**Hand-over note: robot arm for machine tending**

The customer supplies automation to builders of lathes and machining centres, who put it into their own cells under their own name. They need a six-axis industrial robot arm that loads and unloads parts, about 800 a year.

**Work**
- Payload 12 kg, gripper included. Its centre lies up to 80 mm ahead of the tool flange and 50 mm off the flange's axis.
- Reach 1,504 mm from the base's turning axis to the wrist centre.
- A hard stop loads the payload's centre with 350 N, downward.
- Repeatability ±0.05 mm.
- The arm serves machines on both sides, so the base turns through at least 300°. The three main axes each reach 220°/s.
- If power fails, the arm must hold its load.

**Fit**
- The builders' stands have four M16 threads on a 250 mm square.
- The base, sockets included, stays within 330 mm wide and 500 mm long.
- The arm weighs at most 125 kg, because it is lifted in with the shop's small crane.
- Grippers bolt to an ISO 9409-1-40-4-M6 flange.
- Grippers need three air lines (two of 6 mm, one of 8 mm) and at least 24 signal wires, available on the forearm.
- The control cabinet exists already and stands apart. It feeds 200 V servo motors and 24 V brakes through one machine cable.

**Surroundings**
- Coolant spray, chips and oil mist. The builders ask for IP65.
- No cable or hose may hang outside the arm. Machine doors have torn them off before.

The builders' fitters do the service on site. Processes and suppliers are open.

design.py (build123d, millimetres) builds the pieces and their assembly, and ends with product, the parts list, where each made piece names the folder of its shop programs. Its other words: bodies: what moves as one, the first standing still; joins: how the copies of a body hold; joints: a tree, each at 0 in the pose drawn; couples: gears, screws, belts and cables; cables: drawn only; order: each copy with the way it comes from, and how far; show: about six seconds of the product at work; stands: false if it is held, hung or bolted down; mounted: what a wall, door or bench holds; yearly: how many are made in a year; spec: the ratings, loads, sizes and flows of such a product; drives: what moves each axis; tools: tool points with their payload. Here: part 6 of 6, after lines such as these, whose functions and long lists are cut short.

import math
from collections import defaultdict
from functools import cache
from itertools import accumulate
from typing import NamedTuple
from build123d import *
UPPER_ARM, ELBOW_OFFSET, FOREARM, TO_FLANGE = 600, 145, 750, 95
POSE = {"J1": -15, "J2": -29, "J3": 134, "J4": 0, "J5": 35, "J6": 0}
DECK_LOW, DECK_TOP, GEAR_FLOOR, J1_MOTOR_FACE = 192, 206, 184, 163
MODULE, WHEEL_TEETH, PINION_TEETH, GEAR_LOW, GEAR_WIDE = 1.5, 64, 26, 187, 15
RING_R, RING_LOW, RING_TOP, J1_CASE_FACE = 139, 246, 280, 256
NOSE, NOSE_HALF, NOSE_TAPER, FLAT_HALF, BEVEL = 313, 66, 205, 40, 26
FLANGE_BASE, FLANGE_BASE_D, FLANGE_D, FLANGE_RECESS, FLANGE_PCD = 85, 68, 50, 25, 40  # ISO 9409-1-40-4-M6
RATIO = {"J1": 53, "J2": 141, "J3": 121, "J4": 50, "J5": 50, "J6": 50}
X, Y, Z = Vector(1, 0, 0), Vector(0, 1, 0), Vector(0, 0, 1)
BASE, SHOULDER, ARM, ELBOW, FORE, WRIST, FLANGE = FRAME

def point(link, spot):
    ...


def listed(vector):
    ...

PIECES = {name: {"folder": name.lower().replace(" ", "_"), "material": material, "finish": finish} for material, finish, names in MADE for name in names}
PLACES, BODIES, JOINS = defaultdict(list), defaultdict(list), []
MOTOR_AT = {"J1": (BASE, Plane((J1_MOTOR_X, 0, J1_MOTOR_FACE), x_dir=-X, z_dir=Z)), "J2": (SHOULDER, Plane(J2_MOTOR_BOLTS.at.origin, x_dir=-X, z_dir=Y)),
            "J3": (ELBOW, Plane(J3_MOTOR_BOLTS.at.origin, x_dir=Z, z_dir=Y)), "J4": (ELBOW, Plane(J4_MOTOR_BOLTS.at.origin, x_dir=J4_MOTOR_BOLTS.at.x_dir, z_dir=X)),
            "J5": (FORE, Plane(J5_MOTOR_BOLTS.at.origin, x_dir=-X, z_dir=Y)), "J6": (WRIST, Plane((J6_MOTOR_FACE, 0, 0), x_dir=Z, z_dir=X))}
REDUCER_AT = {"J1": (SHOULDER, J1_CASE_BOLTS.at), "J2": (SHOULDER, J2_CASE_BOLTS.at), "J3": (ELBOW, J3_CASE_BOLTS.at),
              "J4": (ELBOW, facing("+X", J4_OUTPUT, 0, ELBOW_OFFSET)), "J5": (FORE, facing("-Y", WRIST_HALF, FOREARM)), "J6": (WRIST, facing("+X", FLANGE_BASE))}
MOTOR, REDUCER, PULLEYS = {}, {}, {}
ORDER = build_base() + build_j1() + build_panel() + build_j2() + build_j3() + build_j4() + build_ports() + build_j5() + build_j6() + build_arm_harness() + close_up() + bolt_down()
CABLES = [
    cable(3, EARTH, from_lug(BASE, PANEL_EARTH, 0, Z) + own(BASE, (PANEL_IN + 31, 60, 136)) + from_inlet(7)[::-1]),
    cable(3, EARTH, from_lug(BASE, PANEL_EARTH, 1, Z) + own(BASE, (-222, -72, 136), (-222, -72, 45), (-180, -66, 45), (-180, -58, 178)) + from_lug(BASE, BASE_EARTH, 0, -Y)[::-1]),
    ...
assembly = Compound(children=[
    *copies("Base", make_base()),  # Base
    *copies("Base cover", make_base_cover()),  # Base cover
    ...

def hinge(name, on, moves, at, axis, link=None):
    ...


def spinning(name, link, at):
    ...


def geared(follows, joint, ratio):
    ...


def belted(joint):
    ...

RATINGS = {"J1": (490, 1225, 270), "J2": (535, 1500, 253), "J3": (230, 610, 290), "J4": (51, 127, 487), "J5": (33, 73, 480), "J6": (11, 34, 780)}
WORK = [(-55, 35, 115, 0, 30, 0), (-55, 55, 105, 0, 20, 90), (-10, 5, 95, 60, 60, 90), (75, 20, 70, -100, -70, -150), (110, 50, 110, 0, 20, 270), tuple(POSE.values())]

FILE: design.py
product = {
    "name": "Six-axis industrial robot arm, 12 kg, 1,504 mm",
    "yearly": 800,
    "pieces": PIECES,
    "bodies": dict(BODIES),
    "joins": JOINS,
    "joints": [hinge("J1", BASE, SHOULDER, (0, 0, J1_CASE_FACE), Z), hinge("J2", SHOULDER, ARM, (0, 0, 0), Y), hinge("J3", ARM, ELBOW, (0, 0, 0), Y),
               hinge("J4", ELBOW, FORE, (NOSE, 0, 0), X), hinge("J5", FORE, WRIST, (0, 0, 0), Y), hinge("J6", WRIST, FLANGE, (FLANGE_BASE, 0, 0), X),
               *[spinning(f"{joint} rotor", *place) for joint, place in MOTOR_AT.items()],
               spinning("J1 input", BASE, Plane.XY.offset(DECK_TOP)), spinning("J4 input", *REDUCER_AT["J4"]), spinning("J5 input", *REDUCER_AT["J5"])],
    "couples": [geared("J1 input", "J1", RATIO["J1"]), {"follows": "J1 rotor", "drive": "J1 input", "ratio": -WHEEL_TEETH / PINION_TEETH, "between": ["J1 pinion-1", "J1 wheel-1"]},
                geared("J2 rotor", "J2", RATIO["J2"]), geared("J3 rotor", "J3", -RATIO["J3"]), geared("J4 input", "J4", -RATIO["J4"]), belted("J4"),
                geared("J5 input", "J5", RATIO["J5"]), belted("J5"), geared("J6 rotor", "J6", -RATIO["J6"])],
    "drives": [{"joint": joint, "by": MOTOR[joint], "rated": rated, "peak": peak, "speed": speed, "brake": True} for joint, (rated, peak, speed) in RATINGS.items()],
    "tools": [{"on": "Tool flange-1", "at": listed(point(FLANGE, (TO_FLANGE, 0, 0))), "payload_kg": 12}],
    "cables": CABLES,
    "order": ORDER,
    "show": [{"move": {joint: angle - POSE[joint] for joint, angle in zip(POSE, pose)}, "seconds": 1.2} for pose in WORK],
    "stands": False,
    "mounted": ["Base-1", *[f"Foundation bolt-{k}" for k in (1, 2, 3, 4)]],
    "spec": {"grams": 110000, "mates": [["Tool flange-1", "PCD 40"]],
             "loads": [{"on": "Tool flange-1", "newtons": 350, "way": [0, 0, -1]}]},  # the payload at 3 g
}
